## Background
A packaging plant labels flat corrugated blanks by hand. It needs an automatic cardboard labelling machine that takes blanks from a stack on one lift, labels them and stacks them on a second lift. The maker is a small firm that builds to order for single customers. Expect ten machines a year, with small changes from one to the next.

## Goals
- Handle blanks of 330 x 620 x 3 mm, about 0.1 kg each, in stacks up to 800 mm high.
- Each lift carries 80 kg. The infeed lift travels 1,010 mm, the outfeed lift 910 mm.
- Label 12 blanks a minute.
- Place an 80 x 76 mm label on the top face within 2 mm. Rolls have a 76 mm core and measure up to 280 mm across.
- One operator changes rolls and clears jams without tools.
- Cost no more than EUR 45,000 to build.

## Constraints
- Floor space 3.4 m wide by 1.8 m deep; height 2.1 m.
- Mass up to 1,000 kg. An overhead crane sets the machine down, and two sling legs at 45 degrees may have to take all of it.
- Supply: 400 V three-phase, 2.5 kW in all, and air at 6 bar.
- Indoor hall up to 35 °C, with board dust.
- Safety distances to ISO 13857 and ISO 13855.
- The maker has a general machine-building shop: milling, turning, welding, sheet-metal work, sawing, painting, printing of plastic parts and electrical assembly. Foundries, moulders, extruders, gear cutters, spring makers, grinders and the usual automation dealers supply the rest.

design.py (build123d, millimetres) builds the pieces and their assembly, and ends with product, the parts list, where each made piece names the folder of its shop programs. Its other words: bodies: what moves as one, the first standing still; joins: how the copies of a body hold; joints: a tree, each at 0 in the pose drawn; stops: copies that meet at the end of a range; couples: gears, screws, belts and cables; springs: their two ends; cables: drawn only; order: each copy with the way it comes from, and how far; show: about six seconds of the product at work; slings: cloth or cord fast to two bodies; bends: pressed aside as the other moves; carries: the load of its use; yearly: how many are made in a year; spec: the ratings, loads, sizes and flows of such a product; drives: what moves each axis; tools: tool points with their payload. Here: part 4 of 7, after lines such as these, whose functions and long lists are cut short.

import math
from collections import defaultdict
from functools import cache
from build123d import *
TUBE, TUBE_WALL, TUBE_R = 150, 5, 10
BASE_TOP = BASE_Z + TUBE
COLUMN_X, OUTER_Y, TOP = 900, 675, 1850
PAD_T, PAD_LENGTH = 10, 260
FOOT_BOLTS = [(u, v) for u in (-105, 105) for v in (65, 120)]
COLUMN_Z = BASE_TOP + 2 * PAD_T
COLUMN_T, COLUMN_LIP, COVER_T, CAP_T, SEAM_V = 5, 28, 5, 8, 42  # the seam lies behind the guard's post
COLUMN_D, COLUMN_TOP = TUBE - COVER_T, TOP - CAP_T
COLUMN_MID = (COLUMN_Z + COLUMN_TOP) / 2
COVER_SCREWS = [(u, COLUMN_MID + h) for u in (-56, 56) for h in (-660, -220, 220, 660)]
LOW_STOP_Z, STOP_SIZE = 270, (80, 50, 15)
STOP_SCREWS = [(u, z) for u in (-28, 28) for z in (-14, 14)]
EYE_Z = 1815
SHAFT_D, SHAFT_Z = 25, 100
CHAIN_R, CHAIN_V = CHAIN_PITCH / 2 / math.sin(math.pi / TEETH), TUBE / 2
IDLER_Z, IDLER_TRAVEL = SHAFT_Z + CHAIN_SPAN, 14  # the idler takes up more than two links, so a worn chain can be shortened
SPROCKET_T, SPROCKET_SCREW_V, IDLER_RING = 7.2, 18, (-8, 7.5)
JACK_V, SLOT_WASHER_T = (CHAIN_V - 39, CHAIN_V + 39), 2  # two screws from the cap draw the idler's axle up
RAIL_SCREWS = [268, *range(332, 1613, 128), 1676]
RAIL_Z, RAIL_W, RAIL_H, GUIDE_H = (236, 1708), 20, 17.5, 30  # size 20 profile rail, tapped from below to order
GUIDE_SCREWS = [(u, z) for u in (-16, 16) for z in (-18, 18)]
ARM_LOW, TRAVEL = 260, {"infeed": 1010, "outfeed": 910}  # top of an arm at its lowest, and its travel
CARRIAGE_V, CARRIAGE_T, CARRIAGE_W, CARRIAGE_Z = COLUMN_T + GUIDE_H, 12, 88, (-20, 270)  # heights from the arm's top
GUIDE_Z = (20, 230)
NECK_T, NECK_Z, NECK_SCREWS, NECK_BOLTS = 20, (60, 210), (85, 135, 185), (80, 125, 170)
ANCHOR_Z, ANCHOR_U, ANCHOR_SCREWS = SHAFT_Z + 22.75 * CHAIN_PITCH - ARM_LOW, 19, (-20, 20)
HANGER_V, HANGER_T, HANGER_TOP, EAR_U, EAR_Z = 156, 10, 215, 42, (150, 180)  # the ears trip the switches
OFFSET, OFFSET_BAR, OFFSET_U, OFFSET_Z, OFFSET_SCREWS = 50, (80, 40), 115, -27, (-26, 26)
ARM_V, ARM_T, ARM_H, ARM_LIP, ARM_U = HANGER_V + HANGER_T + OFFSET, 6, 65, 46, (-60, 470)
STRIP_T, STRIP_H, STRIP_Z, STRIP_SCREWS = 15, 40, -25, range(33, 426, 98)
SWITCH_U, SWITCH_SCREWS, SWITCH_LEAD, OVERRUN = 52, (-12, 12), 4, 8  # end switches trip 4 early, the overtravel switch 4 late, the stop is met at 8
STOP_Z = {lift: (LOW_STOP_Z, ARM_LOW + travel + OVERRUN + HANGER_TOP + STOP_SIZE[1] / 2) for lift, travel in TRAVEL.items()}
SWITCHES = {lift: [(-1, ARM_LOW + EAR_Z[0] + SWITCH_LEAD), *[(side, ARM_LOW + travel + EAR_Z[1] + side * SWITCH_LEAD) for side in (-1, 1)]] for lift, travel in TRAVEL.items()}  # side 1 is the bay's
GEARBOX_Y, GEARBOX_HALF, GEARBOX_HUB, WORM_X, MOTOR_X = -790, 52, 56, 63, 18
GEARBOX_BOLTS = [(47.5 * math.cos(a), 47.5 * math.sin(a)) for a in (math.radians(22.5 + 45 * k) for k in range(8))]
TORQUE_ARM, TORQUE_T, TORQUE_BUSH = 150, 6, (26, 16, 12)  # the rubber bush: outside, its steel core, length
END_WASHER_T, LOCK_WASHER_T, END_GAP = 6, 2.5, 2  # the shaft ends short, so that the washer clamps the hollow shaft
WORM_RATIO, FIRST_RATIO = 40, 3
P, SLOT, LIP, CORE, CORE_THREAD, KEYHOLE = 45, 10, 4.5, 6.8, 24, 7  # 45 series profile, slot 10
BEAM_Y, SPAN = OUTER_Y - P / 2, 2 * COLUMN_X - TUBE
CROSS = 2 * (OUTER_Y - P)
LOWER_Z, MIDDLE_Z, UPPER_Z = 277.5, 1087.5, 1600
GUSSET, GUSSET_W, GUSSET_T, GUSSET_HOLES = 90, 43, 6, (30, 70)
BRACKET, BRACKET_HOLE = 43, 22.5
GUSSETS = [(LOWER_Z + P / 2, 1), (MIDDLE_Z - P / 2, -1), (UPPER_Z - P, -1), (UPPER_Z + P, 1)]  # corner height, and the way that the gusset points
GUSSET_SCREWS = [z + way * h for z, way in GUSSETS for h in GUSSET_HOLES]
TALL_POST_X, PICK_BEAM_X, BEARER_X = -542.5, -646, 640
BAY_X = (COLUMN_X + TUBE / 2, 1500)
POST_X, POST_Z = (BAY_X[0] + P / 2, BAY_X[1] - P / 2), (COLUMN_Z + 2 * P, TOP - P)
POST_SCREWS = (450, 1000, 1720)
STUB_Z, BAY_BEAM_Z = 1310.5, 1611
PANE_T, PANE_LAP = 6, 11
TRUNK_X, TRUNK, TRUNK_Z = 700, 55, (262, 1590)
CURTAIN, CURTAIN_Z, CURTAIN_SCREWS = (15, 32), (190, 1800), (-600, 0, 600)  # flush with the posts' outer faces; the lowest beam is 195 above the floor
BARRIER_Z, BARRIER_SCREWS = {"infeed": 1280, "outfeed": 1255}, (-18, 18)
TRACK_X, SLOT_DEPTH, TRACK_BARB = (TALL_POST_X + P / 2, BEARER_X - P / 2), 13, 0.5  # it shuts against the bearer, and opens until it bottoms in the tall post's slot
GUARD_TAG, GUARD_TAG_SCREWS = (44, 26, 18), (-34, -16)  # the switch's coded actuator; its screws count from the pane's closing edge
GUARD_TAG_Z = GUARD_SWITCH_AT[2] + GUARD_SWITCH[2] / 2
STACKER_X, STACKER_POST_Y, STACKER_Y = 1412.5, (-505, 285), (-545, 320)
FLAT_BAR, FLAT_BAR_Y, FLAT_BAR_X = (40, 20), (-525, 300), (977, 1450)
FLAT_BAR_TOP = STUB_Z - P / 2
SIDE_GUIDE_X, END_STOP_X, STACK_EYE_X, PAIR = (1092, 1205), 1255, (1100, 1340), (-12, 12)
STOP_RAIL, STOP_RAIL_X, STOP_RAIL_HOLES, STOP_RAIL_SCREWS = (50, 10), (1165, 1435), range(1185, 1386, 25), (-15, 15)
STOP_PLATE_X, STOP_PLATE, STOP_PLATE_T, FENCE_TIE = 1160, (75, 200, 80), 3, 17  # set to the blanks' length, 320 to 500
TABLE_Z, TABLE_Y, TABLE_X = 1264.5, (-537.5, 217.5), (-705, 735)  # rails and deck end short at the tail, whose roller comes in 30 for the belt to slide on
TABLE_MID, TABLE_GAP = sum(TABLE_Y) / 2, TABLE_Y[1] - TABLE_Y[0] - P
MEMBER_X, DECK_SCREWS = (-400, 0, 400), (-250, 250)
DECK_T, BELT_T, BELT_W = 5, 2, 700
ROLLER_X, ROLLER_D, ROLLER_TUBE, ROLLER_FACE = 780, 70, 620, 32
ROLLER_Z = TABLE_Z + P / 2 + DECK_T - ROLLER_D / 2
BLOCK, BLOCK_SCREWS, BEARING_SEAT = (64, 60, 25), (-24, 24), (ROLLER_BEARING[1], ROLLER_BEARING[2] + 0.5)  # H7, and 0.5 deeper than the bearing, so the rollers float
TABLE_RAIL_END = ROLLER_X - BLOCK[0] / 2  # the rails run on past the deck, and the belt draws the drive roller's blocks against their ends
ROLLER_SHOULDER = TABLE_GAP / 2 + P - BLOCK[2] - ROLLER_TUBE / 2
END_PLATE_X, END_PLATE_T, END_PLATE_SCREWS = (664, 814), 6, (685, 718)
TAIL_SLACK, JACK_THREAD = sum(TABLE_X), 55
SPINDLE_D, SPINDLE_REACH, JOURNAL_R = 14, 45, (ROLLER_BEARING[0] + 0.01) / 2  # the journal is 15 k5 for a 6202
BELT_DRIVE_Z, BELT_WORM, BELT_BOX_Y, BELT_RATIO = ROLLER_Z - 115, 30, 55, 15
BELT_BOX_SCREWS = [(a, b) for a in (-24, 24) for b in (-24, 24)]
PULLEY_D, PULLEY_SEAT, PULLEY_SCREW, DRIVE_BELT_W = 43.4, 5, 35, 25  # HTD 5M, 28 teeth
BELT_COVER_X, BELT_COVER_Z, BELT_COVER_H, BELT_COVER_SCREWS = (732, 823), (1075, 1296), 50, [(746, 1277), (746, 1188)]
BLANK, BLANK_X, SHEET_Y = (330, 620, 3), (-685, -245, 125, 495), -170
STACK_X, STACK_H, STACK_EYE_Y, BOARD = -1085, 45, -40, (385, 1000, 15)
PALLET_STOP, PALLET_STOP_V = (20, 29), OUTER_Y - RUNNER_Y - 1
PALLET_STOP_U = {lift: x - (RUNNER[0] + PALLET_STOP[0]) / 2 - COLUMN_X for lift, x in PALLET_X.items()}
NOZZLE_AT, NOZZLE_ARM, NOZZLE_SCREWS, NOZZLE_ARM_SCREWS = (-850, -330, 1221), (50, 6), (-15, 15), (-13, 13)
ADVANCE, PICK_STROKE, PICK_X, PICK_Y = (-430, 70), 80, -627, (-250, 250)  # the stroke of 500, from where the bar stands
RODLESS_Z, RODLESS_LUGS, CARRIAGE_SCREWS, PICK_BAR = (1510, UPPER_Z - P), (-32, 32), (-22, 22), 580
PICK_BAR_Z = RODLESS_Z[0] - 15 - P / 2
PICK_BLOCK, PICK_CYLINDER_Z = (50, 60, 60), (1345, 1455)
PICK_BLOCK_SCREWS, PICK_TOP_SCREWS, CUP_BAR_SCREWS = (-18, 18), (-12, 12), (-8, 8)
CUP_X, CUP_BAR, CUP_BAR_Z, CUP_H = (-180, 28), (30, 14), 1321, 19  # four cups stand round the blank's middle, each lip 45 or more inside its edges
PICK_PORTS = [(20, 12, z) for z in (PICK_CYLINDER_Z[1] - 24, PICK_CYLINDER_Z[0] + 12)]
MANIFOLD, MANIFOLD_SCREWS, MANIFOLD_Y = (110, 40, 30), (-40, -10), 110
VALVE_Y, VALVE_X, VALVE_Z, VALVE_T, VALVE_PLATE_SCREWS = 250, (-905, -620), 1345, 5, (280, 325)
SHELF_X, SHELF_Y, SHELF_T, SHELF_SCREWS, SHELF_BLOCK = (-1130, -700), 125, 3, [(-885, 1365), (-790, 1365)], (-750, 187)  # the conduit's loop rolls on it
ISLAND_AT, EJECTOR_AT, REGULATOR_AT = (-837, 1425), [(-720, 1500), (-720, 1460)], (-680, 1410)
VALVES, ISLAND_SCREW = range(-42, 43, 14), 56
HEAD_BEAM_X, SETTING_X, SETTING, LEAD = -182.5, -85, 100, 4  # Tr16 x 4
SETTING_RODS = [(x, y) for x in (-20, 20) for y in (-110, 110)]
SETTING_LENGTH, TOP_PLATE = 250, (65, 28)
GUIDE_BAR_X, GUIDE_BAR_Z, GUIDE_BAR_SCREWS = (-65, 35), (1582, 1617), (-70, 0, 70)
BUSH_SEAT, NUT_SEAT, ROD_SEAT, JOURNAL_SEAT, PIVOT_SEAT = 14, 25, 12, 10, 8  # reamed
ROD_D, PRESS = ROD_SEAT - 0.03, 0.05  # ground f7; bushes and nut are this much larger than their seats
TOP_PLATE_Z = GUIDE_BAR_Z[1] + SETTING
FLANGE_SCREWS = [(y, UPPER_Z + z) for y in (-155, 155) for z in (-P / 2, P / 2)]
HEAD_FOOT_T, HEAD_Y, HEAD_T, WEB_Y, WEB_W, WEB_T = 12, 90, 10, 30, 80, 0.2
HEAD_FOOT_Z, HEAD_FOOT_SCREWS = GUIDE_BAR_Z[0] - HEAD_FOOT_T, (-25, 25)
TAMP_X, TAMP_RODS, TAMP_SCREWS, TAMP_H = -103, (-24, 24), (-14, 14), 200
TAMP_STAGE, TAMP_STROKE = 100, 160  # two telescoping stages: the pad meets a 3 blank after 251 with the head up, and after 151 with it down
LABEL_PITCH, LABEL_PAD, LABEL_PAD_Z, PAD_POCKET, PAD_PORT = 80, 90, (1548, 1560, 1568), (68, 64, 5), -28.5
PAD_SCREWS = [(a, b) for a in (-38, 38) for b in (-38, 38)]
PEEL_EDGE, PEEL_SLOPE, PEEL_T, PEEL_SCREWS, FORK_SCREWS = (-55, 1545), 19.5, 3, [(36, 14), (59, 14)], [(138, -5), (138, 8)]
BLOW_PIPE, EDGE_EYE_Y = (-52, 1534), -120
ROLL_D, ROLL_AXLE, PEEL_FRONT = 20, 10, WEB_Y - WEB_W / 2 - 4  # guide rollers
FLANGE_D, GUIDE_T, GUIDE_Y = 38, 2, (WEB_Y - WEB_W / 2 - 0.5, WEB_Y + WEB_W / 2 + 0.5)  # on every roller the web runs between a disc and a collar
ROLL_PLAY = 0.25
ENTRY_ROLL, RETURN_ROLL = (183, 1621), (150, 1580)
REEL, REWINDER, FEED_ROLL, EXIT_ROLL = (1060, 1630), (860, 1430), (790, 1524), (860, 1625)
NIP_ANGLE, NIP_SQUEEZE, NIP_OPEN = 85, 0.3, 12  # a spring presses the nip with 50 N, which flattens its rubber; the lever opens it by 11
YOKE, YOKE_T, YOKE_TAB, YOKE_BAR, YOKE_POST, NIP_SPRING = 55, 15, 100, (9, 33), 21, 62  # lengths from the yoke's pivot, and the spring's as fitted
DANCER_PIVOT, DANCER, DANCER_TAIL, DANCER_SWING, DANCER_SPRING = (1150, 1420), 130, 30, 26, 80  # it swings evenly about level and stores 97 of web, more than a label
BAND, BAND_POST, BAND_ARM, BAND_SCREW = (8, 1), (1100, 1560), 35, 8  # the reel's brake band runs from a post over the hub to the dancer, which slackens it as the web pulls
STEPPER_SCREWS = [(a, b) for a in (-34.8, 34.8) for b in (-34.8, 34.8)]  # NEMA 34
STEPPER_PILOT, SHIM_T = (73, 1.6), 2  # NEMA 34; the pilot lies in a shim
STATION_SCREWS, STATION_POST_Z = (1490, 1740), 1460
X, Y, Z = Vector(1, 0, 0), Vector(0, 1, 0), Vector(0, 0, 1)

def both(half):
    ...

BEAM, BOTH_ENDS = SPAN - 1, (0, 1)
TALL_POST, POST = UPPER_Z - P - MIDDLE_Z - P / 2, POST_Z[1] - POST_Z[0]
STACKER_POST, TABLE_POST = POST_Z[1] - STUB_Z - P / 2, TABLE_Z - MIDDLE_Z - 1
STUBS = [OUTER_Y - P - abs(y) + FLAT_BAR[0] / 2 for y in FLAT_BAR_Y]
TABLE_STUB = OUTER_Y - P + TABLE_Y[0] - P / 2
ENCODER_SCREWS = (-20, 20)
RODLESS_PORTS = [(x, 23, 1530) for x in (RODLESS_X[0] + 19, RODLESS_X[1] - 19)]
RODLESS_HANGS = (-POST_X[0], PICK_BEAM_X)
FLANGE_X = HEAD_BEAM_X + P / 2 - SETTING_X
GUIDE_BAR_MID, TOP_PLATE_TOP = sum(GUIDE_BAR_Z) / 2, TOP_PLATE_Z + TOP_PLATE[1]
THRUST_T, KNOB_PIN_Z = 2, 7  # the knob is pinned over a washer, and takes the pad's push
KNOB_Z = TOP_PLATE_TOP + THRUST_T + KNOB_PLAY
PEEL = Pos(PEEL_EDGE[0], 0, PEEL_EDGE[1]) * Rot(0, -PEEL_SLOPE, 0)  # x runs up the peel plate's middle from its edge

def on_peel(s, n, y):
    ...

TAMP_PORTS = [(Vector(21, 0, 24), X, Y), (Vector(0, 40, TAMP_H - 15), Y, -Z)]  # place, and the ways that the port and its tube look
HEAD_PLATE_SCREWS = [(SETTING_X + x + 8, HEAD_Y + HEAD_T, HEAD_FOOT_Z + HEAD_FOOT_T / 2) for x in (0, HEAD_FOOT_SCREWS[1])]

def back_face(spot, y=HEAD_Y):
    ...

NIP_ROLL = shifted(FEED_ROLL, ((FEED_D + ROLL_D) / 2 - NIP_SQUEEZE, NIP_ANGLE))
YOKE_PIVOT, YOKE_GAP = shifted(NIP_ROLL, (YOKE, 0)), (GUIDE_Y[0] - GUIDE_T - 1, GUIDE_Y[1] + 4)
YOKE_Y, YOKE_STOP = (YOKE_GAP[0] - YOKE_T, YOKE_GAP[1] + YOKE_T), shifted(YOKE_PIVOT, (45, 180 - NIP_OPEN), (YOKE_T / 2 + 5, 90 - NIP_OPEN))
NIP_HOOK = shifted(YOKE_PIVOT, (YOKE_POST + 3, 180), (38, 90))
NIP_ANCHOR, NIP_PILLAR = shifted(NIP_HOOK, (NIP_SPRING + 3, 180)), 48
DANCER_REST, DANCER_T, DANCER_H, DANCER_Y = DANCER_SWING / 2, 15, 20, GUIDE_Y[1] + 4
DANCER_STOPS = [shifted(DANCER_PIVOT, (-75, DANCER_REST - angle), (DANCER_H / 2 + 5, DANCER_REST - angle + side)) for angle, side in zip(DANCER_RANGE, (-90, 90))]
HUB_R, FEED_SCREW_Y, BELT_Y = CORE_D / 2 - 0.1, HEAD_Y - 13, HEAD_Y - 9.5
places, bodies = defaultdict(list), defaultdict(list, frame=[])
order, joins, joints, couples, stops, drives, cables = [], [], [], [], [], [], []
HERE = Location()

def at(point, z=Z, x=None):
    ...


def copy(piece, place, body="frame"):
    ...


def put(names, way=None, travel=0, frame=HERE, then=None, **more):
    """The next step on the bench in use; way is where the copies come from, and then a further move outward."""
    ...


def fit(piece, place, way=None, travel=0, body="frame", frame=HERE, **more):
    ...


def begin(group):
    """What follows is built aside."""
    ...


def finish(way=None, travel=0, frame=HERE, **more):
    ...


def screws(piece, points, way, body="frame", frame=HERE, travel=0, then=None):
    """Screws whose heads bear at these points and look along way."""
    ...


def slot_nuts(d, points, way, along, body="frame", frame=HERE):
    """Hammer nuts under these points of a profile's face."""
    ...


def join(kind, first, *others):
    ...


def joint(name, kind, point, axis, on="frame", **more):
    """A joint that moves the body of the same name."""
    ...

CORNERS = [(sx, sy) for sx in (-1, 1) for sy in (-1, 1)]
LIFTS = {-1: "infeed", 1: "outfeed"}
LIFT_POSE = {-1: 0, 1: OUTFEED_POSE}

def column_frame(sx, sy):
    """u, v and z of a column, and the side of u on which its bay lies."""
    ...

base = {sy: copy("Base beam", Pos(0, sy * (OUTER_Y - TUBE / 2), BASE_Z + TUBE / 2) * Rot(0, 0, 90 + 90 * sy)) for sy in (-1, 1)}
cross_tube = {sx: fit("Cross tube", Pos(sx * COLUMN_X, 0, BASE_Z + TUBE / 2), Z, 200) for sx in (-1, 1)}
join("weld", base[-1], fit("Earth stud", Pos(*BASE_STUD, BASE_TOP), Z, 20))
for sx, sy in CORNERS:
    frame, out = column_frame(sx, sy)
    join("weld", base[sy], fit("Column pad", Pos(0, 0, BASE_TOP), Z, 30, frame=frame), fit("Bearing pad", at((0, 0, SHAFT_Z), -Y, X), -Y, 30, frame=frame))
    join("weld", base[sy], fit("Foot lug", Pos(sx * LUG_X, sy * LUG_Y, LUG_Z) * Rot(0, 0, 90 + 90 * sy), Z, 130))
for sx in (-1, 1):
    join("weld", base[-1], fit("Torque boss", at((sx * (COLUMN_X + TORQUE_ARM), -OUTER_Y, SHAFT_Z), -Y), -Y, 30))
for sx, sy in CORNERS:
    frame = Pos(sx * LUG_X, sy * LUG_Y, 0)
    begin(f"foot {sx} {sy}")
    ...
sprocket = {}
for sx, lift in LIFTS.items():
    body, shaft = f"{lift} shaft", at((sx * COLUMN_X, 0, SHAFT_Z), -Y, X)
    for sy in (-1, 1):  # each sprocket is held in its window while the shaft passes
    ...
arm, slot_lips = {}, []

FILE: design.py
for sx, sy in CORNERS:
    (frame, out), lift = column_frame(sx, sy), f"{LIFTS[sx]} lift"
    hand, idler = "A" if out > 0 else "B", f"{LIFTS[sx]} {'front' if sy < 0 else 'rear'} idler"
    car = frame * Pos(0, 0, ARM_LOW + LIFT_POSE[sx])
    begin(f"column {sx} {sy}")
    column = fit(f"Column {hand}", frame)
    for side, heights in ((-out, GUSSET_SCREWS), (out, POST_SCREWS)):
        join("weld", column, *put([copy("Weld nut", frame * at((side * (TUBE / 2 - COLUMN_T), P / 2, z), -side * X, Z)) for z in heights], -side * X, 50, frame))
    join("weld", column, fit("Column side", Pos(0, 0, COLUMN_MID) * Rot(0, 90 - 90 * out, 0), Y, 20, frame=frame))
    join("weld", column, fit("Eye boss", at((-out * (TUBE / 2 - COLUMN_T), TUBE / 2, EYE_Z), out * X), Z, 70, frame=frame))
    join("weld", column, fit("Column foot", Pos(0, 0, BASE_TOP + PAD_T), -Z, 20, frame=frame), fit("Column cap", Pos(0, 0, COLUMN_TOP), Z, 20, frame=frame))
    put([copy("Lift rail", frame * Pos(0, COLUMN_T, 0)), *[copy("Guide block", car * Pos(0, COLUMN_T, z), lift) for z in GUIDE_Z]], Y, 160, frame)
    screws("Button screw M6x12", [(0, 0, z) for z in RAIL_SCREWS], -Y, frame=frame)
    begin(f"carriage {sx} {sy}")
    fit("Carriage plate", car, body=lift)
    neck = fit("Carriage neck", HERE, Y, 20, lift, car)
    screws("Cap screw M10x30", [(0, CARRIAGE_V, z) for z in NECK_BOLTS], -Y, lift, car)
    finish(Y, 140, frame)
    screws("Cap screw M5x18", [(u, CARRIAGE_V + CARRIAGE_T, z + h) for z in GUIDE_Z for u, h in GUIDE_SCREWS], Y, lift, car)
    fit("Anchor block", Pos(out * ANCHOR_U, 0, ANCHOR_Z), Y, 120, lift, car)
    fit("Idler axle", at((0, COLUMN_T, IDLER_Z), Y, Z), Y, 160, frame=frame)
    fit("Idler sleeve", at((0, COLUMN_T, IDLER_Z), Y, Z), Y, 160, frame=frame)
    fit("Slot washer", at((0, 0, IDLER_Z), -Y), -Y, 10, frame=frame)
    screws("Button screw M8x20", [(0, -SLOT_WASHER_T, IDLER_Z)], -Y, frame=frame)
    wheel = frame * Pos(0, CHAIN_V, IDLER_Z) * Rot(0, 180, 0)
    top_wheel = put([copy("Idler sprocket", wheel, idler), copy("Idler ring", wheel)], Y, 100, frame)[0]
    fit("Idler sleeve", at((0, CHAIN_V + IDLER_RING[1], IDLER_Z), Y, Z), Y, 80, frame=frame)
    screws("Flat screw M8x80", [(0, v, TOP) for v in JACK_V], Z, frame=frame)
    finish(Z, 100)
    screws("Bolt M10x25", [(u, v, COLUMN_Z) for u, v in FOOT_BOLTS], Z, frame=frame)
    bayward = Rot(0, 0, 90 - 90 * out)
    chain, anchor = put([copy("Lift chain", frame * Pos(0, CHAIN_V, SHAFT_Z) * bayward), copy("Chain anchor", car * Pos(0, CHAIN_V, ANCHOR_Z) * bayward, lift)], in_place="wound")  # hung round the sprocket before the column is set down, then led over the idler and closed by a link
    screws("Cap screw M6x45", [(out * ANCHOR_U, CHAIN_V + 4, ANCHOR_Z + h) for h in ANCHOR_SCREWS], Y, lift, car, 130)
    begin(f"cover {sx} {sy}")
    kind = "A" if sx < 0 else "B"
    cover, lips = fit(f"Column cover {kind}", frame), fit(f"Slot seal {kind}", HERE, -Y, 10, frame=frame)
    join("glue", cover, lips)
    slot_lips.append([lips, neck])
    finish(Y, 40, frame)
    screws("Button screw M5x10", [(u, TUBE, z) for u, z in COVER_SCREWS], Y, frame=frame)
    fit("Slot washer", at((0, TUBE, IDLER_Z), Y), Y, 10, frame=frame)
    screws("Button screw M8x20", [(0, TUBE + SLOT_WASHER_T, IDLER_Z)], Y, frame=frame)
    for z in STOP_Z[LIFTS[sx]]:
        fit("Stop block", at((0, TUBE, z), Y, X), Y, 20, frame=frame)
        screws("Button screw M5x20", [(u, TUBE + STOP_SIZE[2], z + h) for u, h in STOP_SCREWS], Y, frame=frame)
    for side, z in SWITCHES[LIFTS[sx]] if sy > 0 else ():
        fit("End switch", at((side * out * SWITCH_U, TUBE, z), Y, side * out * X), Y, 20, frame=frame)
        screws("Cap screw M4x18", [(side * out * SWITCH_U, TUBE + 14, z + h) for h in SWITCH_SCREWS], Y, frame=frame)
    begin(f"arm {sx} {sy}")
    arm[sx, sy] = fit(f"Lift arm {hand}", car * Pos(0, ARM_V, 0), body=lift)
    join("weld", arm[sx, sy], fit("Arm offset", Pos(out * OFFSET_U, HANGER_V + HANGER_T, OFFSET_Z), -Y, 20, lift, car))
    fit("Arm hanger", at((0, HANGER_V + HANGER_T * (out > 0), 0), -out * Y, out * X), -Y, 20, lift, car)
    screws("Cap screw M10x25", [(out * (OFFSET_U + u), HANGER_V, OFFSET_Z) for u in OFFSET_SCREWS], -Y, lift, car)
    fit("Arm strip", Pos(out * sum(ARM_U) / 2, ARM_V + ARM_T, STRIP_Z) * Rot(0, 90 - 90 * out, 0), Y, 60, lift, car)
    screws("Flat screw M6x20", [(out * u, ARM_V + ARM_T + STRIP_T, STRIP_Z) for u in STRIP_SCREWS], Y, lift, car)
    seat = Pos(out * PALLET_STOP_U[LIFTS[sx]], PALLET_STOP_V, ARM_T - ARM_H)
    fit("Pallet stop", seat, Z, 70, lift, car)
    screws("Cap screw M6x35", [(0, 0, PALLET_STOP[1])], Z, lift, car * seat, 70)
    finish(Y, 60, frame)
    screws("Button screw M10x20", [(0, HANGER_V + HANGER_T, z) for z in NECK_SCREWS], Y, lift, car)
    joint(idler, "hinge", wheel.position, -sx * Y)
    couples.append({"follows": idler, "drive": f"{LIFTS[sx]} shaft", "between": [top_wheel, sprocket[sx, sy]], "belt": chain})
    if sy < 0:
        couples.append({"follows": f"{LIFTS[sx]} shaft", "drive": lift, "between": [sprocket[sx, sy], anchor], "belt": chain, "ratio": math.degrees(1 / CHAIN_R)})

# ---- gearmotors
lift_stator = {}
for sx, lift in LIFTS.items():
    box = Pos(sx * COLUMN_X, GEARBOX_Y, SHAFT_Z) * Rot(0, 0, 90 - 90 * sx)
    motor, centre = box * Pos(MOTOR_X, 0, 0), Pos(box.position)
    fit("Gearbox spacer", centre * at((0, GEARBOX_HUB, 0), Y), -Y, 140, f"{lift} shaft")
    fit("Gearbox key", at((sx * COLUMN_X, 0, SHAFT_Z), -Y, X), Z, 15, f"{lift} shaft")
    begin(f"{lift} gearmotor")
    wheel, worm = copy("Worm wheel", box, f"{lift} shaft"), copy("Worm", box * Pos(WORM_X, 0, 0), f"{lift} worm")
    stator, rotor = copy("Lift stator", motor), copy("Lift rotor", motor, f"{lift} rotor")
    put([copy("Worm case", box), wheel, worm, stator, rotor, copy("Lift brake", motor), copy("Lift cowl", motor), copy("Box plug", motor * at((-82, -sx * 42, 200), -sx * Y)),
         *[copy("Output seal", centre * at((0, side * 48, 0), side * Y)) for side in (-1, 1)]])
    lift_stator[sx] = stator
    plate = centre * at((0, GEARBOX_HALF, 0), Y, sx * X)
    join("press", fit("Torque arm", plate, Y, 20), fit("Torque bush", plate * Pos(TORQUE_ARM, 0, TORQUE_T / 2), Y, 20))
    screws("Button screw M8x20", [(x, y, TORQUE_T) for x, y in GEARBOX_BOLTS[::2]], Z, frame=plate)
    finish(-Y, 160)
    screws("Bolt M10x30", [(TORQUE_ARM, 0, (TORQUE_T - TORQUE_BUSH[2]) / 2)], -Z, frame=plate)
    fit("End washer", centre * at((0, -GEARBOX_HUB, 0), -Y), -Y, 20, f"{lift} shaft")
    fit("Lock washer", centre * at((0, -GEARBOX_HUB - END_WASHER_T, 0), -Y), -Y, 10, f"{lift} shaft")
    screws("Cap screw M8x25", [(0, -GEARBOX_HUB - END_WASHER_T - LOCK_WASHER_T, 0)], -Y, f"{lift} shaft", centre)
    joint(f"{lift} lift", "slide", (sx * COLUMN_X, GUIDE_H - OUTER_Y, ARM_LOW + LIFT_POSE[sx]), Z, range=[-LIFT_POSE[sx], TRAVEL[lift] - LIFT_POSE[sx]])
    joint(f"{lift} worm", "hinge", (box * Pos(WORM_X, 0, 0)).position, Z)
    joint(f"{lift} rotor", "hinge", motor.position, Z)
    couples.append({"follows": f"{lift} worm", "drive": f"{lift} shaft", "ratio": WORM_RATIO, "between": [worm, wheel], "unit": True})
    couples.append({"follows": f"{lift} rotor", "drive": f"{lift} worm", "ratio": -FIRST_RATIO, "between": [rotor, worm], "unit": True})
    drives.append({"joint": f"{lift} lift", "by": [stator, rotor], "rated": 4000, "peak": 5400, "speed": 42, "brake": True})


# ---- portal
def lying_x(x, y, z):
    return at((x, y, z), X, Y)


def lying_y(x, y, z):
    return at((x, y, z), Y, -X)


def with_core_screws(piece, place, length, ends):
    """A profile is built aside with the screws in its core, whose heads then slide into a slot."""
    begin(f"{piece} {len(places[piece]) + 1}")
    name = fit(piece, place)
    for end in ends:
        screws("Button screw M8x25", [(0, 0, length + LIP if end else -LIP)], Z if end else -Z, frame=place)
    return name


def bracket(corner, a, b, slot_a=None, slot_b=None, way=None):
    """A corner bracket with its legs along a and b; the slots run that way too, unless given."""
    corner = Vector(corner)
    slot_nuts(8, [corner + a * BRACKET_HOLE], b, slot_a or a)
    slot_nuts(8, [corner + b * BRACKET_HOLE], a, slot_b or b)
    fit("Corner bracket", at(corner, b, a), way or (a + b).normalized(), 60)
    screws("Cap screw M8x16", [corner + a * BRACKET_HOLE + b * GUSSET_T], b, then=(a + b) * 20)
    screws("Cap screw M8x16", [corner + b * BRACKET_HOLE + a * GUSSET_T], a, then=(a + b) * 20)


def gussets(z, way):
    for sx, sy in CORNERS:
        corner, a, b = Vector(sx * SPAN / 2, sy * BEAM_Y, z), -sx * X, way * Z
        slot_nuts(8, [corner + a * h for h in GUSSET_HOLES], b, a)
        fit("Gusset", at(corner, b, a) if b.cross(a).Y * sy < 0 else at(corner, a, b), sy * Y, 50)
        screws("Cap screw M8x20", [corner + b * h + a * GUSSET_T for h in GUSSET_HOLES], a, then=-sy * Y * 110)
        screws("Cap screw M8x16", [corner + a * h + b * GUSSET_T for h in GUSSET_HOLES], b, then=-sy * Y * 110)


for sy in (-1, 1):
    fit("Lower beam", lying_x(-BEAM / 2, sy * BEAM_Y, LOWER_Z), Z, 1700)
    begin(f"middle beam {sy}")
    middle_beam = fit("Middle beam", lying_x(-BEAM / 2, sy * BEAM_Y, MIDDLE_Z))
    with_core_screws("Tall post", at((TALL_POST_X, sy * BEAM_Y, MIDDLE_Z + P / 2), Z, Y), TALL_POST, [0])
    finish(-X, 320)
    if sy < 0:
        with_core_screws("Table stay", lying_y(TALL_POST_X, P - OUTER_Y, TABLE_Z), TABLE_STUB, [0])
        finish(Z, 330)
        join("snap", fit("Pane track", lying_x(sum(TRACK_X) / 2, -BEAM_Y, MIDDLE_Z + P / 2), Z, 20), middle_beam)
    finish(Z, 900)
for z, way in GUSSETS[:2]:
    gussets(z, way)
for sx in (-1, 1):
    fit("Bearer", lying_y(sx * BEARER_X, -OUTER_Y, MIDDLE_Z + P), Z, 800)
    for sy in (-1, 1):
        bracket((sx * (BEARER_X + P / 2), sy * BEAM_Y, MIDDLE_Z + P / 2), sx * X, Z, slot_b=Y)
    spots = [Vector(sx * TRUNK_X, P - OUTER_Y, z) for z in (LOWER_Z, MIDDLE_Z)]
    slot_nuts(6, spots, Y, X)
    duct = fit("Trunking", Pos(sx * TRUNK_X, P - OUTER_Y, TRUNK_Z[0]), Y, 80)
    put([copy("Axle washer", at(p + Y * 2, Y)) for p in spots], Y, 70)
    screws("Button screw M6x12", [p + Y * 3.6 for p in spots], Y, travel=70)
    join("snap", fit("Trunking lid", Pos(sx * TRUNK_X, P - OUTER_Y, TRUNK_Z[0]), Y, 30), duct)
    spots = [Vector(sx * 620 + x, BEAM_Y, LOWER_Z + P / 2) for x in both(65)]
    slot_nuts(5, spots, Z, X)
    fit("Junction box", Pos(sx * 620, BEAM_Y, LOWER_Z + P / 2), Z, 40)
    screws("Cap screw M5x30", [p + Z * 18 for p in spots], Z)
spots = [Vector(-BEARER_X, NOZZLE_AT[1] + a, MIDDLE_Z + 1.5 * P) for a in NOZZLE_ARM_SCREWS]
slot_nuts(8, spots, Z, Y)
fit("Nozzle arm", HERE, Z, 20)
screws("Button screw M8x16", [p + Z * NOZZLE_ARM[1] for p in spots], Z)
nozzle = at(NOZZLE_AT, -X, -Y)
fit("Air nozzle", nozzle, -X, 20)
screws("Cap screw M5x30", [(a, 0, 25) for a in NOZZLE_SCREWS], Z, frame=nozzle)

# ---- belt table, built on a bench
TABLE_FACE = {-1: TABLE_Y[0] - P / 2, 1: TABLE_Y[1] + P / 2}
begin("table")
fit("Table rail", lying_x(TABLE_X[0], TABLE_Y[0], TABLE_Z))
for x in MEMBER_X:
    with_core_screws("Table member", lying_y(x, TABLE_Y[0] + P / 2, TABLE_Z), TABLE_GAP, BOTH_ENDS)
    finish(X, TABLE_RAIL_END - x + 30)
fit("Table rail", lying_x(TABLE_X[0], TABLE_Y[1], TABLE_Z), X, 1200)
for k, y in enumerate(TABLE_Y, 1):  # jack bolts with lock nuts push the tail roller out and tension the belt; the tension plates slide in the rails' slots
    begin(f"jack bolt {k}")
    fit("Bolt M8x60", at((BLOCK[0] / 2 - ROLLER_X + 5.3, y, TABLE_Z), -X))
    fit("Nut M8", at((TABLE_X[0], y, TABLE_Z), -X), X, 32)
    finish(-X, 30)
spots = [Vector(x, TABLE_MID + y, TABLE_Z + P / 2) for x in MEMBER_X for y in DECK_SCREWS]
slot_nuts(5, spots, Z, Y)
fit("Deck", Pos(0, TABLE_MID, TABLE_Z + P / 2), Z, 20)
screws("Flat screw M5x16", [p + Z * DECK_T for p in spots], Z)
roller = {}
for sx, body in ((-1, "tail roller"), (1, "belt")):
    begin(body)
    roller[sx] = fit("Roller tube", at((sx * ROLLER_X, TABLE_MID - ROLLER_TUBE / 2, ROLLER_Z), Y), body=body)
    ends = {sy: at((sx * ROLLER_X, TABLE_MID + sy * ROLLER_TUBE / 2, ROLLER_Z), sy * Y, -sy * X) for sy in (-1, 1)}
    plugs = {sy: fit("Drive end" if sx > 0 else "Idler end", ends[sy], sy * Y, 30, body) for sy in (-1, 1)}
    join("weld", roller[sx], *plugs.values())
    for sy in (-1, 1):
        seat = ends[sy] * Pos(0, 0, ROLLER_SHOULDER)
        inner, _ = put([copy("Roller bearing inner", seat, body), copy("Roller bearing outer", seat)], sy * Y, 80)
        join("press", inner, plugs[sy])
        fit("Bearing block", seat, sy * Y, 80)
    finish(sx * X, 100)
    joint(body, "hinge", (sx * ROLLER_X, TABLE_MID, ROLLER_Z), Y)
table_belt = fit("Table belt", Pos(0, TABLE_MID - BELT_W / 2, ROLLER_Z), in_place="wound")  # it is endless, and slid on from the side with the jack bolts screwed home
couples.append({"follows": "tail roller", "drive": "belt", "between": [roller[-1], roller[1]], "belt": table_belt})
for sx, sy in CORNERS:
    face = TABLE_FACE[sy]
    spots = [Vector(sx * (x - TAIL_SLACK * (sx < 0)), face, TABLE_Z) for x in END_PLATE_SCREWS]
    slot_nuts(8, spots, sy * Y, X)
    name = "Tension plate" if sx < 0 else "Motor plate" if sy < 0 else "Encoder plate"
    fit(name, at((0, face + sy * END_PLATE_T * (sx * sy > 0), 0), -sx * Y, sx * X), sy * Y, 60)
    screws("Bolt M8x16" if sx < 0 else "Button screw M8x16", [p + Y * sy * END_PLATE_T for p in spots], sy * Y)  # a spanner reaches the bolts behind the trunking
    screws("Button screw M6x25" if sx < 0 else "Flat screw M6x20", [(sx * ROLLER_X + x, face + sy * END_PLATE_T, ROLLER_Z) for x in BLOCK_SCREWS], sy * Y)
seat = at((ROLLER_X, TABLE_FACE[1] + END_PLATE_T, ROLLER_Z), Y, -X)
put([copy("Encoder body", seat * Rot(0, 0, 90)), copy("Encoder ring", seat, "belt")], Y, 50)
screws("Cap screw M3x6", [(-a, a, 2) for a in ENCODER_SCREWS], Z, frame=seat)
screws("Set screw M4x8", [(0, SPINDLE_D / 2 + 5, 29)], Y, "belt", seat)  # it reaches into the keyway
box = Pos(ROLLER_X, TABLE_FACE[-1], BELT_DRIVE_Z)
motor = box * Pos(-BELT_WORM, BELT_BOX_Y, 0)
_, wheel, stator, rotor = put([copy("Belt gearbox", box), copy("Belt wheel", box, "belt gearbox"), copy("Belt stator", motor), copy("Belt rotor", motor, "belt rotor")], Y, 60)
screws("Bolt M6x16", [(a, -END_PLATE_T, b) for a, b in BELT_BOX_SCREWS], -Y, frame=box)  # a spanner reaches them behind the toothed belt
pulleys = {}
for z, body in ((BELT_DRIVE_Z, "belt gearbox"), (ROLLER_Z, "belt")):
    seat = at((ROLLER_X, TABLE_FACE[-1] - END_PLATE_T - PULLEY_SEAT, z), -Y, X)
    fit("Pulley key", seat * Pos(0, 0, -PULLEY_SEAT), Z, 15, body)
    pulleys[body] = fit("Pulley", seat, -Y, 50, body)
    screws("Set screw M5x8", [(0, SPINDLE_D / 2 + 10, PULLEY_SCREW)], Y, body, seat)
drive_belt = fit("Drive belt", Pos(ROLLER_X, seat.position.Y - 2.5 - DRIVE_BELT_W, (ROLLER_Z + BELT_DRIVE_Z) / 2) * Rot(0, 90, 0), in_place="wound")  # laid on with the gearbox pushed up
face = TABLE_FACE[-1] - END_PLATE_T
put([copy("Cover spacer", at((x, face, z), -Y)) for x, z in BELT_COVER_SCREWS], -Y, 60)
fit("Belt cover", at((sum(BELT_COVER_X), face - BELT_COVER_H, 0), Y, -X), -Y, 60)
screws("Button screw M5x55", [(x, face - BELT_COVER_H, z) for x, z in BELT_COVER_SCREWS], -Y)
finish(Z, 1100)
joint("belt gearbox", "hinge", box.position, Y)
joint("belt rotor", "hinge", motor.position, Z)
couples.append({"follows": "belt gearbox", "drive": "belt", "between": [pulleys["belt gearbox"], pulleys["belt"]], "belt": drive_belt})
couples.append({"follows": "belt rotor", "drive": "belt gearbox", "ratio": BELT_RATIO, "between": [rotor, wheel], "unit": True})
drives.append({"joint": "belt", "by": [stator, rotor], "rated": 13, "peak": 20, "speed": 560, "brake": False})
for sx, sy in CORNERS:
    face, x = TABLE_FACE[sy], sx * (BEARER_X - P)
    if (sx, sy) == (-1, -1):
        x = TALL_POST_X
    else:
        fit("Table post", Pos(x, face + sy * P / 2, MIDDLE_Z + P / 2 + 1), Z, 250)
        bracket((x + sx * P / 2, face + sy * P, MIDDLE_Z + P), -sx * X, sy * Y, slot_a=Z)
    for side in (1,) if (sx, sy) == (-1, 1) else (-1, 1):  # the rear tension plate lies on one side of its post
        bracket((x + side * P / 2, face, TABLE_Z), side * X, sy * Y, slot_b=Y if x == TALL_POST_X else Z, way=Z)

# ---- sliding pane: it stands in the middle beam's track, and the upper beam then shuts it in
begin("sliding pane")
slider = fit("Sliding pane", Pos(TRACK_X[1], -BEAM_Y, 0), body="sliding pane")
seat = at((TRACK_X[1], PANE_T / 2 - BEAM_Y, GUARD_TAG_Z), Y, X)
fit("Guard tag", seat, Y, 20, "sliding pane")
screws("Button screw M4x12", [(x, 0, -PANE_T) for x in GUARD_TAG_SCREWS], -Z, "sliding pane", seat)
finish(Z, 480)

# ---- upper frame
begin("upper frame")
upper_beam = fit("Upper beam", lying_x(-BEAM / 2, -BEAM_Y, UPPER_Z))
join("snap", fit("Pane track", at((sum(TRACK_X) / 2, -BEAM_Y, UPPER_Z - P), X, -Y), -Z, 20), upper_beam)
for x, z in ((TALL_POST_X, UPPER_Z + P / 2), (PICK_BEAM_X, UPPER_Z - P / 2)):
    with_core_screws("Cross beam", lying_y(x, -CROSS / 2, z), CROSS, BOTH_ENDS)
    finish(-X, 320)
fit("Upper beam", lying_x(-BEAM / 2, BEAM_Y, UPPER_Z), X, 320)
fit("Head beam", lying_y(HEAD_BEAM_X, -CROSS / 2, UPPER_Z), Z, 100)
for sy in (-1, 1):
    for z in both(P / 2):
        bracket((HEAD_BEAM_X - P / 2, sy * CROSS / 2, UPPER_Z + z), -X, -sy * Y)
finish(Z, 320)
for z, way in GUSSETS[2:]:
    gussets(z, way)
for sy in (-1, 1):
    bracket((TALL_POST_X - P / 2, sy * BEAM_Y, UPPER_Z - P), -X, -Z)
for sx, sy in CORNERS:
    fit("Lifting eye", at((sx * SPAN / 2, sy * (OUTER_Y - TUBE / 2), EYE_Z), -sx * X, Z), -sx * X, 30)

# ---- guard bays
for sx in (-1, 1):
    for sy in (-1, 1):
        screws("Button screw M8x16", [(sx * (BAY_X[0] + LIP), sy * BEAM_Y, z) for z in POST_SCREWS], sx * X)
        with_core_screws("Inner post", Pos(sx * POST_X[0], sy * BEAM_Y, POST_Z[0]), POST, BOTH_ENDS)
        finish(Z, 1600)
    if sx < 0:
        with_core_screws("Cross beam", lying_y(-POST_X[0], -CROSS / 2, BAY_BEAM_Z), CROSS, BOTH_ENDS)
        finish(Z, 260)
    for sy, name, length in zip((-1, 1), ("Front stay", "Rear stay"), STUBS) if sx > 0 else ():
        with_core_screws(name, at((POST_X[0], sy * CROSS / 2, STUB_Z), -sy * Y, X), length, [0])
        finish(Z, 560)
    for sy in (-1, 1):
        y, start = sy * BEAM_Y, min(sx * x for x in BAY_X)
        fit("Bottom rail", lying_x(start, y, COLUMN_Z + P), sx * X, 80)
        middle = Pos(sx * sum(POST_X) / 2, y, sum(POST_Z) / 2)
        begin(f"pane {sx} {sy}")
        fit("Pane", middle)
        fit("Pane gasket", middle, in_place="wound")
        finish(sx * X, 520)
        with_core_screws("Outer post", Pos(sx * POST_X[1], y, POST_Z[0]), POST, BOTH_ENDS)
        finish(sx * X, 60)
        fit("Top rail", lying_x(start, y, TOP - P / 2), sx * X, 540)
        seat = at((sx * POST_X[0], sy * CROSS / 2, BARRIER_Z[LIFTS[sx]]), -sy * Y, Z)
        slot_nuts(4, [(a, 0, 0) for a in BARRIER_SCREWS], Z, X, frame=seat)
        fit("Stack barrier" if sy > 0 else "Reflector", seat, -sy * Y, 20)
        screws("Cap screw M4x16", [(a, 0, 6) for a in BARRIER_SCREWS], Z, frame=seat, travel=35)
        seat = at((sx * POST_X[1], sy * CROSS / 2, sum(CURTAIN_Z) / 2), -sx * sy * Z, sx * X)
        spots = [seat.position + Z * z for z in CURTAIN_SCREWS]
        slot_nuts(5, spots, -sy * Y, Z)
        fit("Light curtain", seat, -sy * Y, 50)
        screws("Button screw M5x16", [p - Y * 4 * sy for p in spots], -sy * Y)
    with_core_screws("Station beam" if sx > 0 else "Cross beam", lying_y(sx * POST_X[0], -CROSS / 2, TOP - P / 2), CROSS, BOTH_ENDS)
    if sx > 0:
        with_core_screws("Station post", Pos(POST_X[0], HEAD_Y + HEAD_T + P / 2, STATION_POST_Z), POST_Z[1] - STATION_POST_Z, [1])
        finish(Y, 560)
        bracket((POST_X[0], HEAD_Y + HEAD_T + P, POST_Z[1]), Y, -Z)
    finish(sx * X, 560)
    with_core_screws("Cross beam", lying_y(sx * POST_X[1], -CROSS / 2, TOP - P / 2), CROSS, BOTH_ENDS)
    finish(sx * X, 60)

# ---- stacker
begin("stacker")
fit("Stacker beam", lying_y(STACKER_X, -CROSS / 2, TOP - P / 2))
for y in STACKER_POST_Y:
    with_core_screws("Stacker post", Pos(STACKER_X, y, STUB_Z + P / 2), STACKER_POST, BOTH_ENDS)
    finish(Y * math.copysign(1, y), CROSS / 2 - abs(y) + 30)
fit("Stacker tie", lying_y(STACKER_X, STACKER_Y[0], STUB_Z), -Y, 900)
finish(Z, 600)
for sy in (-1, 1):
    bracket((STACKER_X - P / 2, sy * CROSS / 2, TOP - P / 2), -X, -sy * Y)
for y in FLAT_BAR_Y:
    spots = [Vector(x, y, FLAT_BAR_TOP) for x in (POST_X[0], STACKER_X)]
    slot_nuts(8, spots, -Z, Y)
    fit("Stacker bar", Pos(0, y, FLAT_BAR_TOP), -Z, 30)
    screws("Cap screw M8x30", [p - Z * FLAT_BAR[1] for p in spots], -Z)
rail = Pos(0, SHEET_Y, FLAT_BAR_TOP)
slot_nuts(6, [(STACKER_X, y, 0) for y in STOP_RAIL_SCREWS], -Z, Y, frame=rail)
fit("Stop rail", rail, -Z, 20)
screws("Cap screw M6x20", [(STACKER_X, y, -STOP_RAIL[1]) for y in STOP_RAIL_SCREWS], -Z, frame=rail)
fit("Stop plate", rail * Pos(STOP_PLATE_X, 0, -STOP_RAIL[1]), -Z, 20)
screws("Button screw M6x12", [(x, 0, -STOP_RAIL[1] - STOP_PLATE_T) for x in STOP_RAIL_HOLES[:2]], -Z, frame=rail)
for piece, x, first in (*[("Side guide", x, x) for x in SIDE_GUIDE_X], ("End stop", END_STOP_X, END_STOP_X + 24)):
    fit(piece, Pos(x, FLAT_BAR_Y[0], FLAT_BAR_TOP), Z, 60)
    screws("Button screw M5x12", [(first + a, FLAT_BAR_Y[0], FLAT_BAR_TOP + 2) for a in PAIR], Z)
screws("Button screw M5x12", [(END_STOP_X + 24, FENCE_TIE, 2)], Z, frame=rail)
for x in STACK_EYE_X:
    seat = at((x, FLAT_BAR_Y[0] - 12, FLAT_BAR_TOP - FLAT_BAR[1]), -Z, -X)
    fit("Photocell", seat, -Z, 20)
    screws("Cap screw M4x20", [(a, 0, 10) for a in PAIR], Z, frame=seat, travel=60, then=-X * 500)
seat = at((-POST_X[0] - P / 2, STACK_EYE_Y, BAY_BEAM_Z), -X, Y)  # looks down on the infeed stack
slot_nuts(4, [(a, 0, 0) for a in PAIR], Z, X, frame=seat)
fit("Photocell", seat, -X, 20)
screws("Cap screw M4x20", [(a, 0, 10) for a in PAIR], Z, frame=seat)

# ---- pick unit
for x, z in zip(RODLESS_HANGS, (BAY_BEAM_Z - P / 2, RODLESS_Z[1])):
    slot_nuts(6, [(x, SHEET_Y + y, z) for y in RODLESS_LUGS], -Z, Y)
fit("Rodless spacer", Pos(RODLESS_HANGS[0], SHEET_Y, RODLESS_Z[1]), -Z, 50)
slide = Pos(PICK_X, SHEET_Y, 0)
advance = put([copy("Rodless barrel", Pos(0, SHEET_Y, 0)), copy("Rodless slide", slide, "advance")], -Z, 80)
for x, size in zip(RODLESS_HANGS, ("M6x50", "M6x20")):
    screws(f"Cap screw {size}", [(x, SHEET_Y + y, RODLESS_Z[1] - 8) for y in RODLESS_LUGS], -Z)
put([copy("Advance throttle", Pos(0, SHEET_Y, 0) * at(port, Y, way)) for port, way in zip(RODLESS_PORTS, (X, -X))], Y, 12)
screws("Button screw M8x16", [(0, y, PICK_BAR_Z + P / 2 - LIP) for y in CARRIAGE_SCREWS], -Z, "advance", slide)
fit("Pick bar", slide * lying_y(0, -PICK_BAR / 2, PICK_BAR_Z), Y, 360, "advance")
manifold = at((PICK_X - P / 2, MANIFOLD_Y, PICK_BAR_Z), -X, Y)
slot_nuts(5, [(a, 0, 0) for a in MANIFOLD_SCREWS], Z, X, "advance", manifold)
fit("Manifold", manifold, -X, 20, "advance")
screws("Cap screw M5x40", [(a, 0, MANIFOLD[2]) for a in MANIFOLD_SCREWS], Z, "advance", manifold)
joint("advance", "slide", (PICK_X, SHEET_Y, RODLESS_Z[0]), X, range=list(ADVANCE))
drives.append({"joint": "advance", "by": advance, "rated": 260, "peak": 290, "speed": 500, "brake": False})

for y, body in zip(PICK_Y, ("front pick", "rear pick")):
    unit = slide * Pos((P + PICK_BLOCK[0]) / 2, y, 0)
    slot_nuts(6, [(P / 2, y + a, PICK_BAR_Z) for a in PICK_BLOCK_SCREWS], X, Y, "advance", slide)
    begin(body)
    cylinder = put([copy("Pick cylinder", unit, "advance"), copy("Pick rods", unit, body)])
    fit("Pick block", unit, Z, 20, "advance")
    screws("Cap screw M6x70", [(x, 0, PICK_CYLINDER_Z[1] + PICK_BLOCK[2]) for x in PICK_TOP_SCREWS], Z, "advance", unit)
    put([copy("Throttle valve", unit * at(port, X, way), "advance") for port, way in zip(PICK_PORTS, (-Y, Z))], X, 10)
    fit("Cup bar", unit * Pos(0, 0, CUP_BAR_Z), -Z, 20, body)
    screws("Flat screw M5x20", [(x, 0, CUP_BAR_Z) for x in CUP_BAR_SCREWS], -Z, body, unit)
    put([copy("Suction cup", unit * Pos(a, 0, CUP_BAR_Z), body) for a in CUP_X], -Z, 12)
    put([copy("Air fitting", unit * Pos(a, 0, CUP_BAR_Z + CUP_BAR[1]), body) for a in CUP_X], Z, 10)
    finish(X, 320)
    screws("Cap screw M6x60", [(PICK_BLOCK[0] / 2, a, PICK_BAR_Z) for a in PICK_BLOCK_SCREWS], X, "advance", unit, 200)
    joint(body, "slide", (unit * Pos(0, 0, CUP_BAR_Z)).position, Z, "advance", range=[-PICK_STROKE, 0], after={"advance": ADVANCE[0]})
    drives.append({"joint": body, "by": cylinder, "rated": 200, "peak": 240, "speed": 300, "brake": False})
spots = [Vector(PICK_BEAM_X, y, UPPER_Z - P) for y in VALVE_PLATE_SCREWS]
slot_nuts(8, spots, -Z, Y)
fit("Valve plate", HERE, -Z, 30)
screws("Button screw M8x16", [p - Z * VALVE_T for p in spots], -Z)
for piece, (x, z), way, screw, half, seat in (("Valve island", ISLAND_AT, -1, "M5x20", ISLAND_SCREW, 14), ("Air unit", REGULATOR_AT, 1, "M5x10", 45, 4), *[("Ejector", spot, -1, "M4x20", PAIR[1], 16) for spot in EJECTOR_AT]):
    place = at((x, VALVE_Y + VALVE_T * (way > 0), z), way * Y, -way * X)
    fit(piece, place, way * Y, 20)
    screws(f"Cap screw {screw}", [(a, 0, seat) for a in both(half)], Z, frame=place)
begin("conduit shelf")
fit("Conduit shelf", HERE)
seat = at((*SHELF_BLOCK, VALVE_Z + SHELF_T), Z, -Y)
fit("Manifold", seat, Z, 30)
screws("Cap screw M5x35", [(a, 0, MANIFOLD[2]) for a in MANIFOLD_SCREWS], Z, frame=seat)
finish(-Z, 20, then=-X * 450)
screws("Button screw M5x8", [(x, VALVE_Y - SHELF_T, z) for x, z in SHELF_SCREWS], -Y)

# ---- head setting and label head
setting = Pos(SETTING_X, SHEET_Y, 0)
slot_nuts(8, [(FLANGE_X, y, z) for y, z in FLANGE_SCREWS], X, Y, frame=setting)
begin("guide bar")
guide_bar = fit("Guide bar", setting)
join("press", guide_bar, *put([copy("Rod bush", setting * Pos(x, y, GUIDE_BAR_Z[0])) for x, y in SETTING_RODS], Z, 45))
lead_nut, lead_screw = put([copy("Lead nut", setting), copy("Lead screw", setting, "knob")], -Z, 200)
join("press", guide_bar, lead_nut)
screws("Set screw M5x16", [((NUT_SEAT + PRESS) / 2 + 16, 0, GUIDE_BAR_MID)], X, frame=setting, travel=26)
fit("Setting flange", setting, -X, 20)
screws("Flat screw M8x30", [(FLANGE_X, y, GUIDE_BAR_MID) for y in GUIDE_BAR_SCREWS], -X, frame=setting)
finish(Z, 250)
screws("Cap screw M8x20", [(GUIDE_BAR_X[0], y, z) for y, z in FLANGE_SCREWS], X, frame=setting)
HEAD_BOX = Vector(HEAD_BEAM_X + P / 2, 440, UPPER_Z + P / 2)
slot_nuts(5, [HEAD_BOX + Y * y for y in both(65)], X, Y)
fit("Junction box", at(HEAD_BOX, X, Y), X, 40)
screws("Cap screw M5x30", [HEAD_BOX + Vector(18, y, 0) for y in both(65)], X)


def web_guide(spot, body):
    """The disc on a roller's front end."""
    front = at((spot[0], GUIDE_Y[0], spot[1]), -Y)
    fit("Web guide", front, -Y, 10, body)
    return screws("Button screw M6x12", [(0, 0, GUIDE_T)], Z, body, front)


def guide_roller(name, spot, on="frame", collar="Guide collar", axle="Roller axle", screw="Cap screw M6x20", back=HEAD_Y + HEAD_T):
    """A roller that runs on an axle, which is screwed to the plate behind it."""
    front = at((spot[0], GUIDE_Y[0], spot[1]), Y)
    pin = fit(axle, front, -Y, 20, on)
    ends = screws(screw, [(spot[0], back, spot[1])], Y, on)
    fit(collar, front * Pos(0, 0, GUIDE_Y[1] - GUIDE_Y[0]), -Y, 115, on)
    wheel = fit("Guide roller", front * Pos(0, 0, ROLL_PLAY), -Y, 115, name)
    ends = [*ends, *web_guide(spot, on)]
    joint(name, "hinge", front.position, Y, on)
    return wheel, pin, *ends


begin("label head")
fit("Head foot", Pos(SETTING_X, 0, 0), body="head")
put([copy("Setting rod", setting * Pos(x, y, GUIDE_BAR_Z[0]), "head") for x, y in SETTING_RODS], Z, 20)
screws("Button screw M6x25", [(x, y, HEAD_FOOT_Z) for x, y in SETTING_RODS], -Z, "head", setting)
tamp = Pos(TAMP_X, WEB_Y, 0)
seat = tamp * Pos(0, 0, GUIDE_BAR_Z[0])
cylinder, stage, _, pad_rod, _ = put([copy("Tamp cylinder", seat, "head"), *[copy(piece, seat * Pos(0, y, 0), body) for piece, body in (("Tamp stage", "tamp stage"), ("Tamp rods", "label pad")) for y in TAMP_RODS]], Z, 30)
screws("Flat screw M5x20", [(x, 0, HEAD_FOOT_Z) for x in TAMP_SCREWS], -Z, "head", tamp)
for port, way, socket in TAMP_PORTS:
    fit("Throttle valve", seat * at(port, way, socket), way, 10, "head")
fit("Pad plate", tamp * Pos(0, 0, LABEL_PAD_Z[1]), -Z, 20, "label pad")
screws("Flat screw M6x20", [(0, y, LABEL_PAD_Z[1]) for y in TAMP_RODS], -Z, "label pad", tamp)
fit("Air fitting", tamp * Pos(PAD_PORT, 0, LABEL_PAD_Z[2]), Z, 10, "label pad")
label_pad = fit("Vacuum pad", tamp * Pos(0, 0, LABEL_PAD_Z[0]), -Z, 20, "label pad")
screws("Flat screw M4x20", [(a, b, LABEL_PAD_Z[0]) for a, b in PAD_SCREWS], -Z, "label pad", tamp)
fit("Edge photocell", at((SETTING_X, EDGE_EYE_Y, HEAD_FOOT_Z), -Z, X), -Z, 20, "head")
screws("Cap screw M3x20", [(SETTING_X + x, EDGE_EYE_Y, HEAD_FOOT_Z - 12) for x in PAIR], -Z, "head")
fit("Head plate", HERE, Y, 20, "head")
screws("Cap screw M5x20", HEAD_PLATE_SCREWS, Y, "head")
fit("Peel plate", PEEL, -Y, 130, "head")
screws("Button screw M4x10", [on_peel(s, n, HEAD_Y - PEEL_T) for s, n in PEEL_SCREWS], -Y, "head")
fit("Gap sensor", PEEL, -Y, 20, "head")
screws("Cap screw M4x16", [on_peel(s, n, HEAD_Y + HEAD_T) for s, n in FORK_SCREWS], Y, "head")
pipe = at((BLOW_PIPE[0], PEEL_FRONT, BLOW_PIPE[1]), Y, (-1, 0, 1))
fit("Blow pipe", pipe, -Y, 20, "head")
screws("Set screw M4x8", [(BLOW_PIPE[0], HEAD_Y + HEAD_T / 2, BLOW_PIPE[1] - 12)], -Z, "head")
screws("Set screw M5x6", [(0, 0, 0)], -Z, "head", pipe)
fit("Air fitting", at((BLOW_PIPE[0], HEAD_Y + HEAD_T, BLOW_PIPE[1]), Y), Y, 10, "head")
guide_roller("entry roller", ENTRY_ROLL, "head")
guide_roller("return roller", RETURN_ROLL, "head")
finish(-Z, 227.5, then=Y * 1100)
fit("Top plate", setting * Pos(0, 0, TOP_PLATE_Z), Z, 60, "head")
for x, y in SETTING_RODS:
    screws("Set screw M5x8", [(x, y + math.copysign(14, y), TOP_PLATE_Z + TOP_PLATE[1] / 2)], Y * math.copysign(1, y), "head", setting)
fit("Thrust washer", setting * Pos(0, 0, TOP_PLATE_TOP), Z, 30, "head")
knob = fit("Star knob", setting * Pos(0, 0, KNOB_Z), Z, 30, "knob")
join("press", fit("Spring pin", setting * at((-20, 0, KNOB_Z + KNOB_PIN_Z), X), X, 50, "knob"), knob, lead_screw)
joint("head", "slide", (SETTING_X, SHEET_Y, GUIDE_BAR_MID), Z, range=[-SETTING, 0], holds_by=[lead_screw, lead_nut])
joint("knob", "hinge", (SETTING_X, SHEET_Y, TOP_PLATE_TOP), Z, "head")
joint("tamp stage", "slide", (TAMP_X, WEB_Y, GUIDE_BAR_Z[0]), Z, "head", range=[-TAMP_STAGE, 0])
joint("label pad", "slide", (TAMP_X, WEB_Y, LABEL_PAD_Z[0]), Z, "tamp stage", range=[-TAMP_STROKE, 0])
couples.append({"follows": "knob", "drive": "head", "ratio": 360 / LEAD, "between": [lead_screw, lead_nut], "unit": True})
for body, pair in (("tamp stage", [cylinder, stage]), ("label pad", [stage, pad_rod])):
    drives.append({"joint": body, "by": pair, "rated": 245, "peak": 290, "speed": 500, "brake": False})

# ---- web station
spots = [Vector(POST_X[0], HEAD_Y + HEAD_T, z) for z in STATION_SCREWS]
slot_nuts(8, spots, -Y, Z)
fit("Station plate", HERE, -Y, 20)
screws("Flat screw M8x20", [p - Y * HEAD_T for p in spots], -Y)
guide_roller("exit roller", EXIT_ROLL)
seat = at(back_face(FEED_ROLL, HEAD_Y + HEAD_T + SHIM_T), Y, -X)
fit("Motor shim", seat * Pos(0, 0, -SHIM_T), Y, 10)
stepper = put([copy("Stepper body", seat), copy("Stepper rotor", seat, "label feed")], Y, 50)
screws("Cap screw M5x20", [(a, b, 10) for a, b in STEPPER_SCREWS], Z, frame=seat, travel=140)
feed_roller = fit("Feed roller", at(back_face(FEED_ROLL, HEAD_Y - 1), -Y, -X), -Y, 115, "label feed")
screws("Set screw M5x8", [(FEED_ROLL[0] - SPINDLE_D / 2 - 7, FEED_SCREW_Y, FEED_ROLL[1])], -X, "label feed")
web_guide(FEED_ROLL, "label feed")
joint("label feed", "hinge", seat.position, Y)
drives.append({"joint": "label feed", "by": stepper, "rated": 3.5, "peak": 6.6, "speed": 1790, "brake": False})
*stop_posts, yoke_stop, _ = put([copy("Stop post", at(back_face(spot), -Y)) for spot in (*DANCER_STOPS, YOKE_STOP, BAND_POST)], -Y, 12)
for axle, spot in (("Yoke axle", YOKE_PIVOT), ("Spring pillar", NIP_ANCHOR)):
    fit(axle, at(back_face(spot), -Y), -Y, 20)
    screws("Cap screw M6x20", [back_face(spot, HEAD_Y + HEAD_T)], Y)
begin("spring anchor on its pillar")
fit("Cap screw M6x30", at(back_face(NIP_ANCHOR, WEB_Y - 6), -Y))
fit("Nut M6", at(back_face(NIP_ANCHOR, HEAD_Y - NIP_PILLAR), -Y), Y, 25)
finish(-Y, 30)
pivot = Pos(back_face(YOKE_PIVOT, 0))
begin("nip lever")
yoke = fit("Nip yoke", pivot, body="nip lever")
begin("nip roller")
fit("Nip axle", at(back_face(NIP_ROLL, YOKE_GAP[0]), Y), body="nip lever")
nip = fit("Nip roller", at(back_face(NIP_ROLL, WEB_Y + 0.5), Y), Y, 100, "nip roller")
finish(Z, 30)
for y, way in zip(YOKE_Y, (-Y, Y)):
    screws("Flat screw M6x25", [back_face(NIP_ROLL, y)], way, "nip lever")
begin("spring anchor on nip lever")
fit("Cap screw M6x50", pivot * Pos(-YOKE_POST, WEB_Y, NIP_HOOK[1] - YOKE_PIVOT[1] + 6), body="nip lever")
fit("Nut M6", pivot * Pos(-YOKE_POST, WEB_Y, YOKE_T / 2), -Z, 25, "nip lever")
finish(Z, 30)
finish(-Y, 140, turn={"at": pivot.position, "axis": Y, "angle": NIP_OPEN - 2})
fit("Axle washer", at(back_face(YOKE_PIVOT, YOKE_Y[0] - 0.5), -Y), -Y, 10)
screws("Button screw M6x12", [back_face(YOKE_PIVOT, YOKE_Y[0] - 2.1)], -Y)
nip_spring = fit("Nip spring", at(back_face(NIP_HOOK, WEB_Y), -X), Z, 30)
joint("nip lever", "hinge", back_face(YOKE_PIVOT, WEB_Y), Y, range=[0, NIP_OPEN])
joint("nip roller", "hinge", back_face(NIP_ROLL, WEB_Y), Y, "nip lever")
couples.append({"follows": "nip roller", "drive": "label feed", "between": [nip, feed_roller], "friction": True})
stops += [{"joint": "nip lever", "at": 0, "between": [nip, feed_roller]}, {"joint": "nip lever", "at": NIP_OPEN, "between": [yoke, yoke_stop]}]
springs = [{"copy": nip_spring, "from": ["nip lever", back_face(NIP_HOOK, WEB_Y)], "to": ["frame", back_face(NIP_HOOK, WEB_Y) - X * NIP_SPRING]}]
pivot = at(back_face(DANCER_PIVOT, DANCER_Y + DANCER_T), -Y, X) * Rot(0, 0, DANCER_REST)
begin("dancer")
dancer = fit("Dancer arm", pivot, body="dancer")
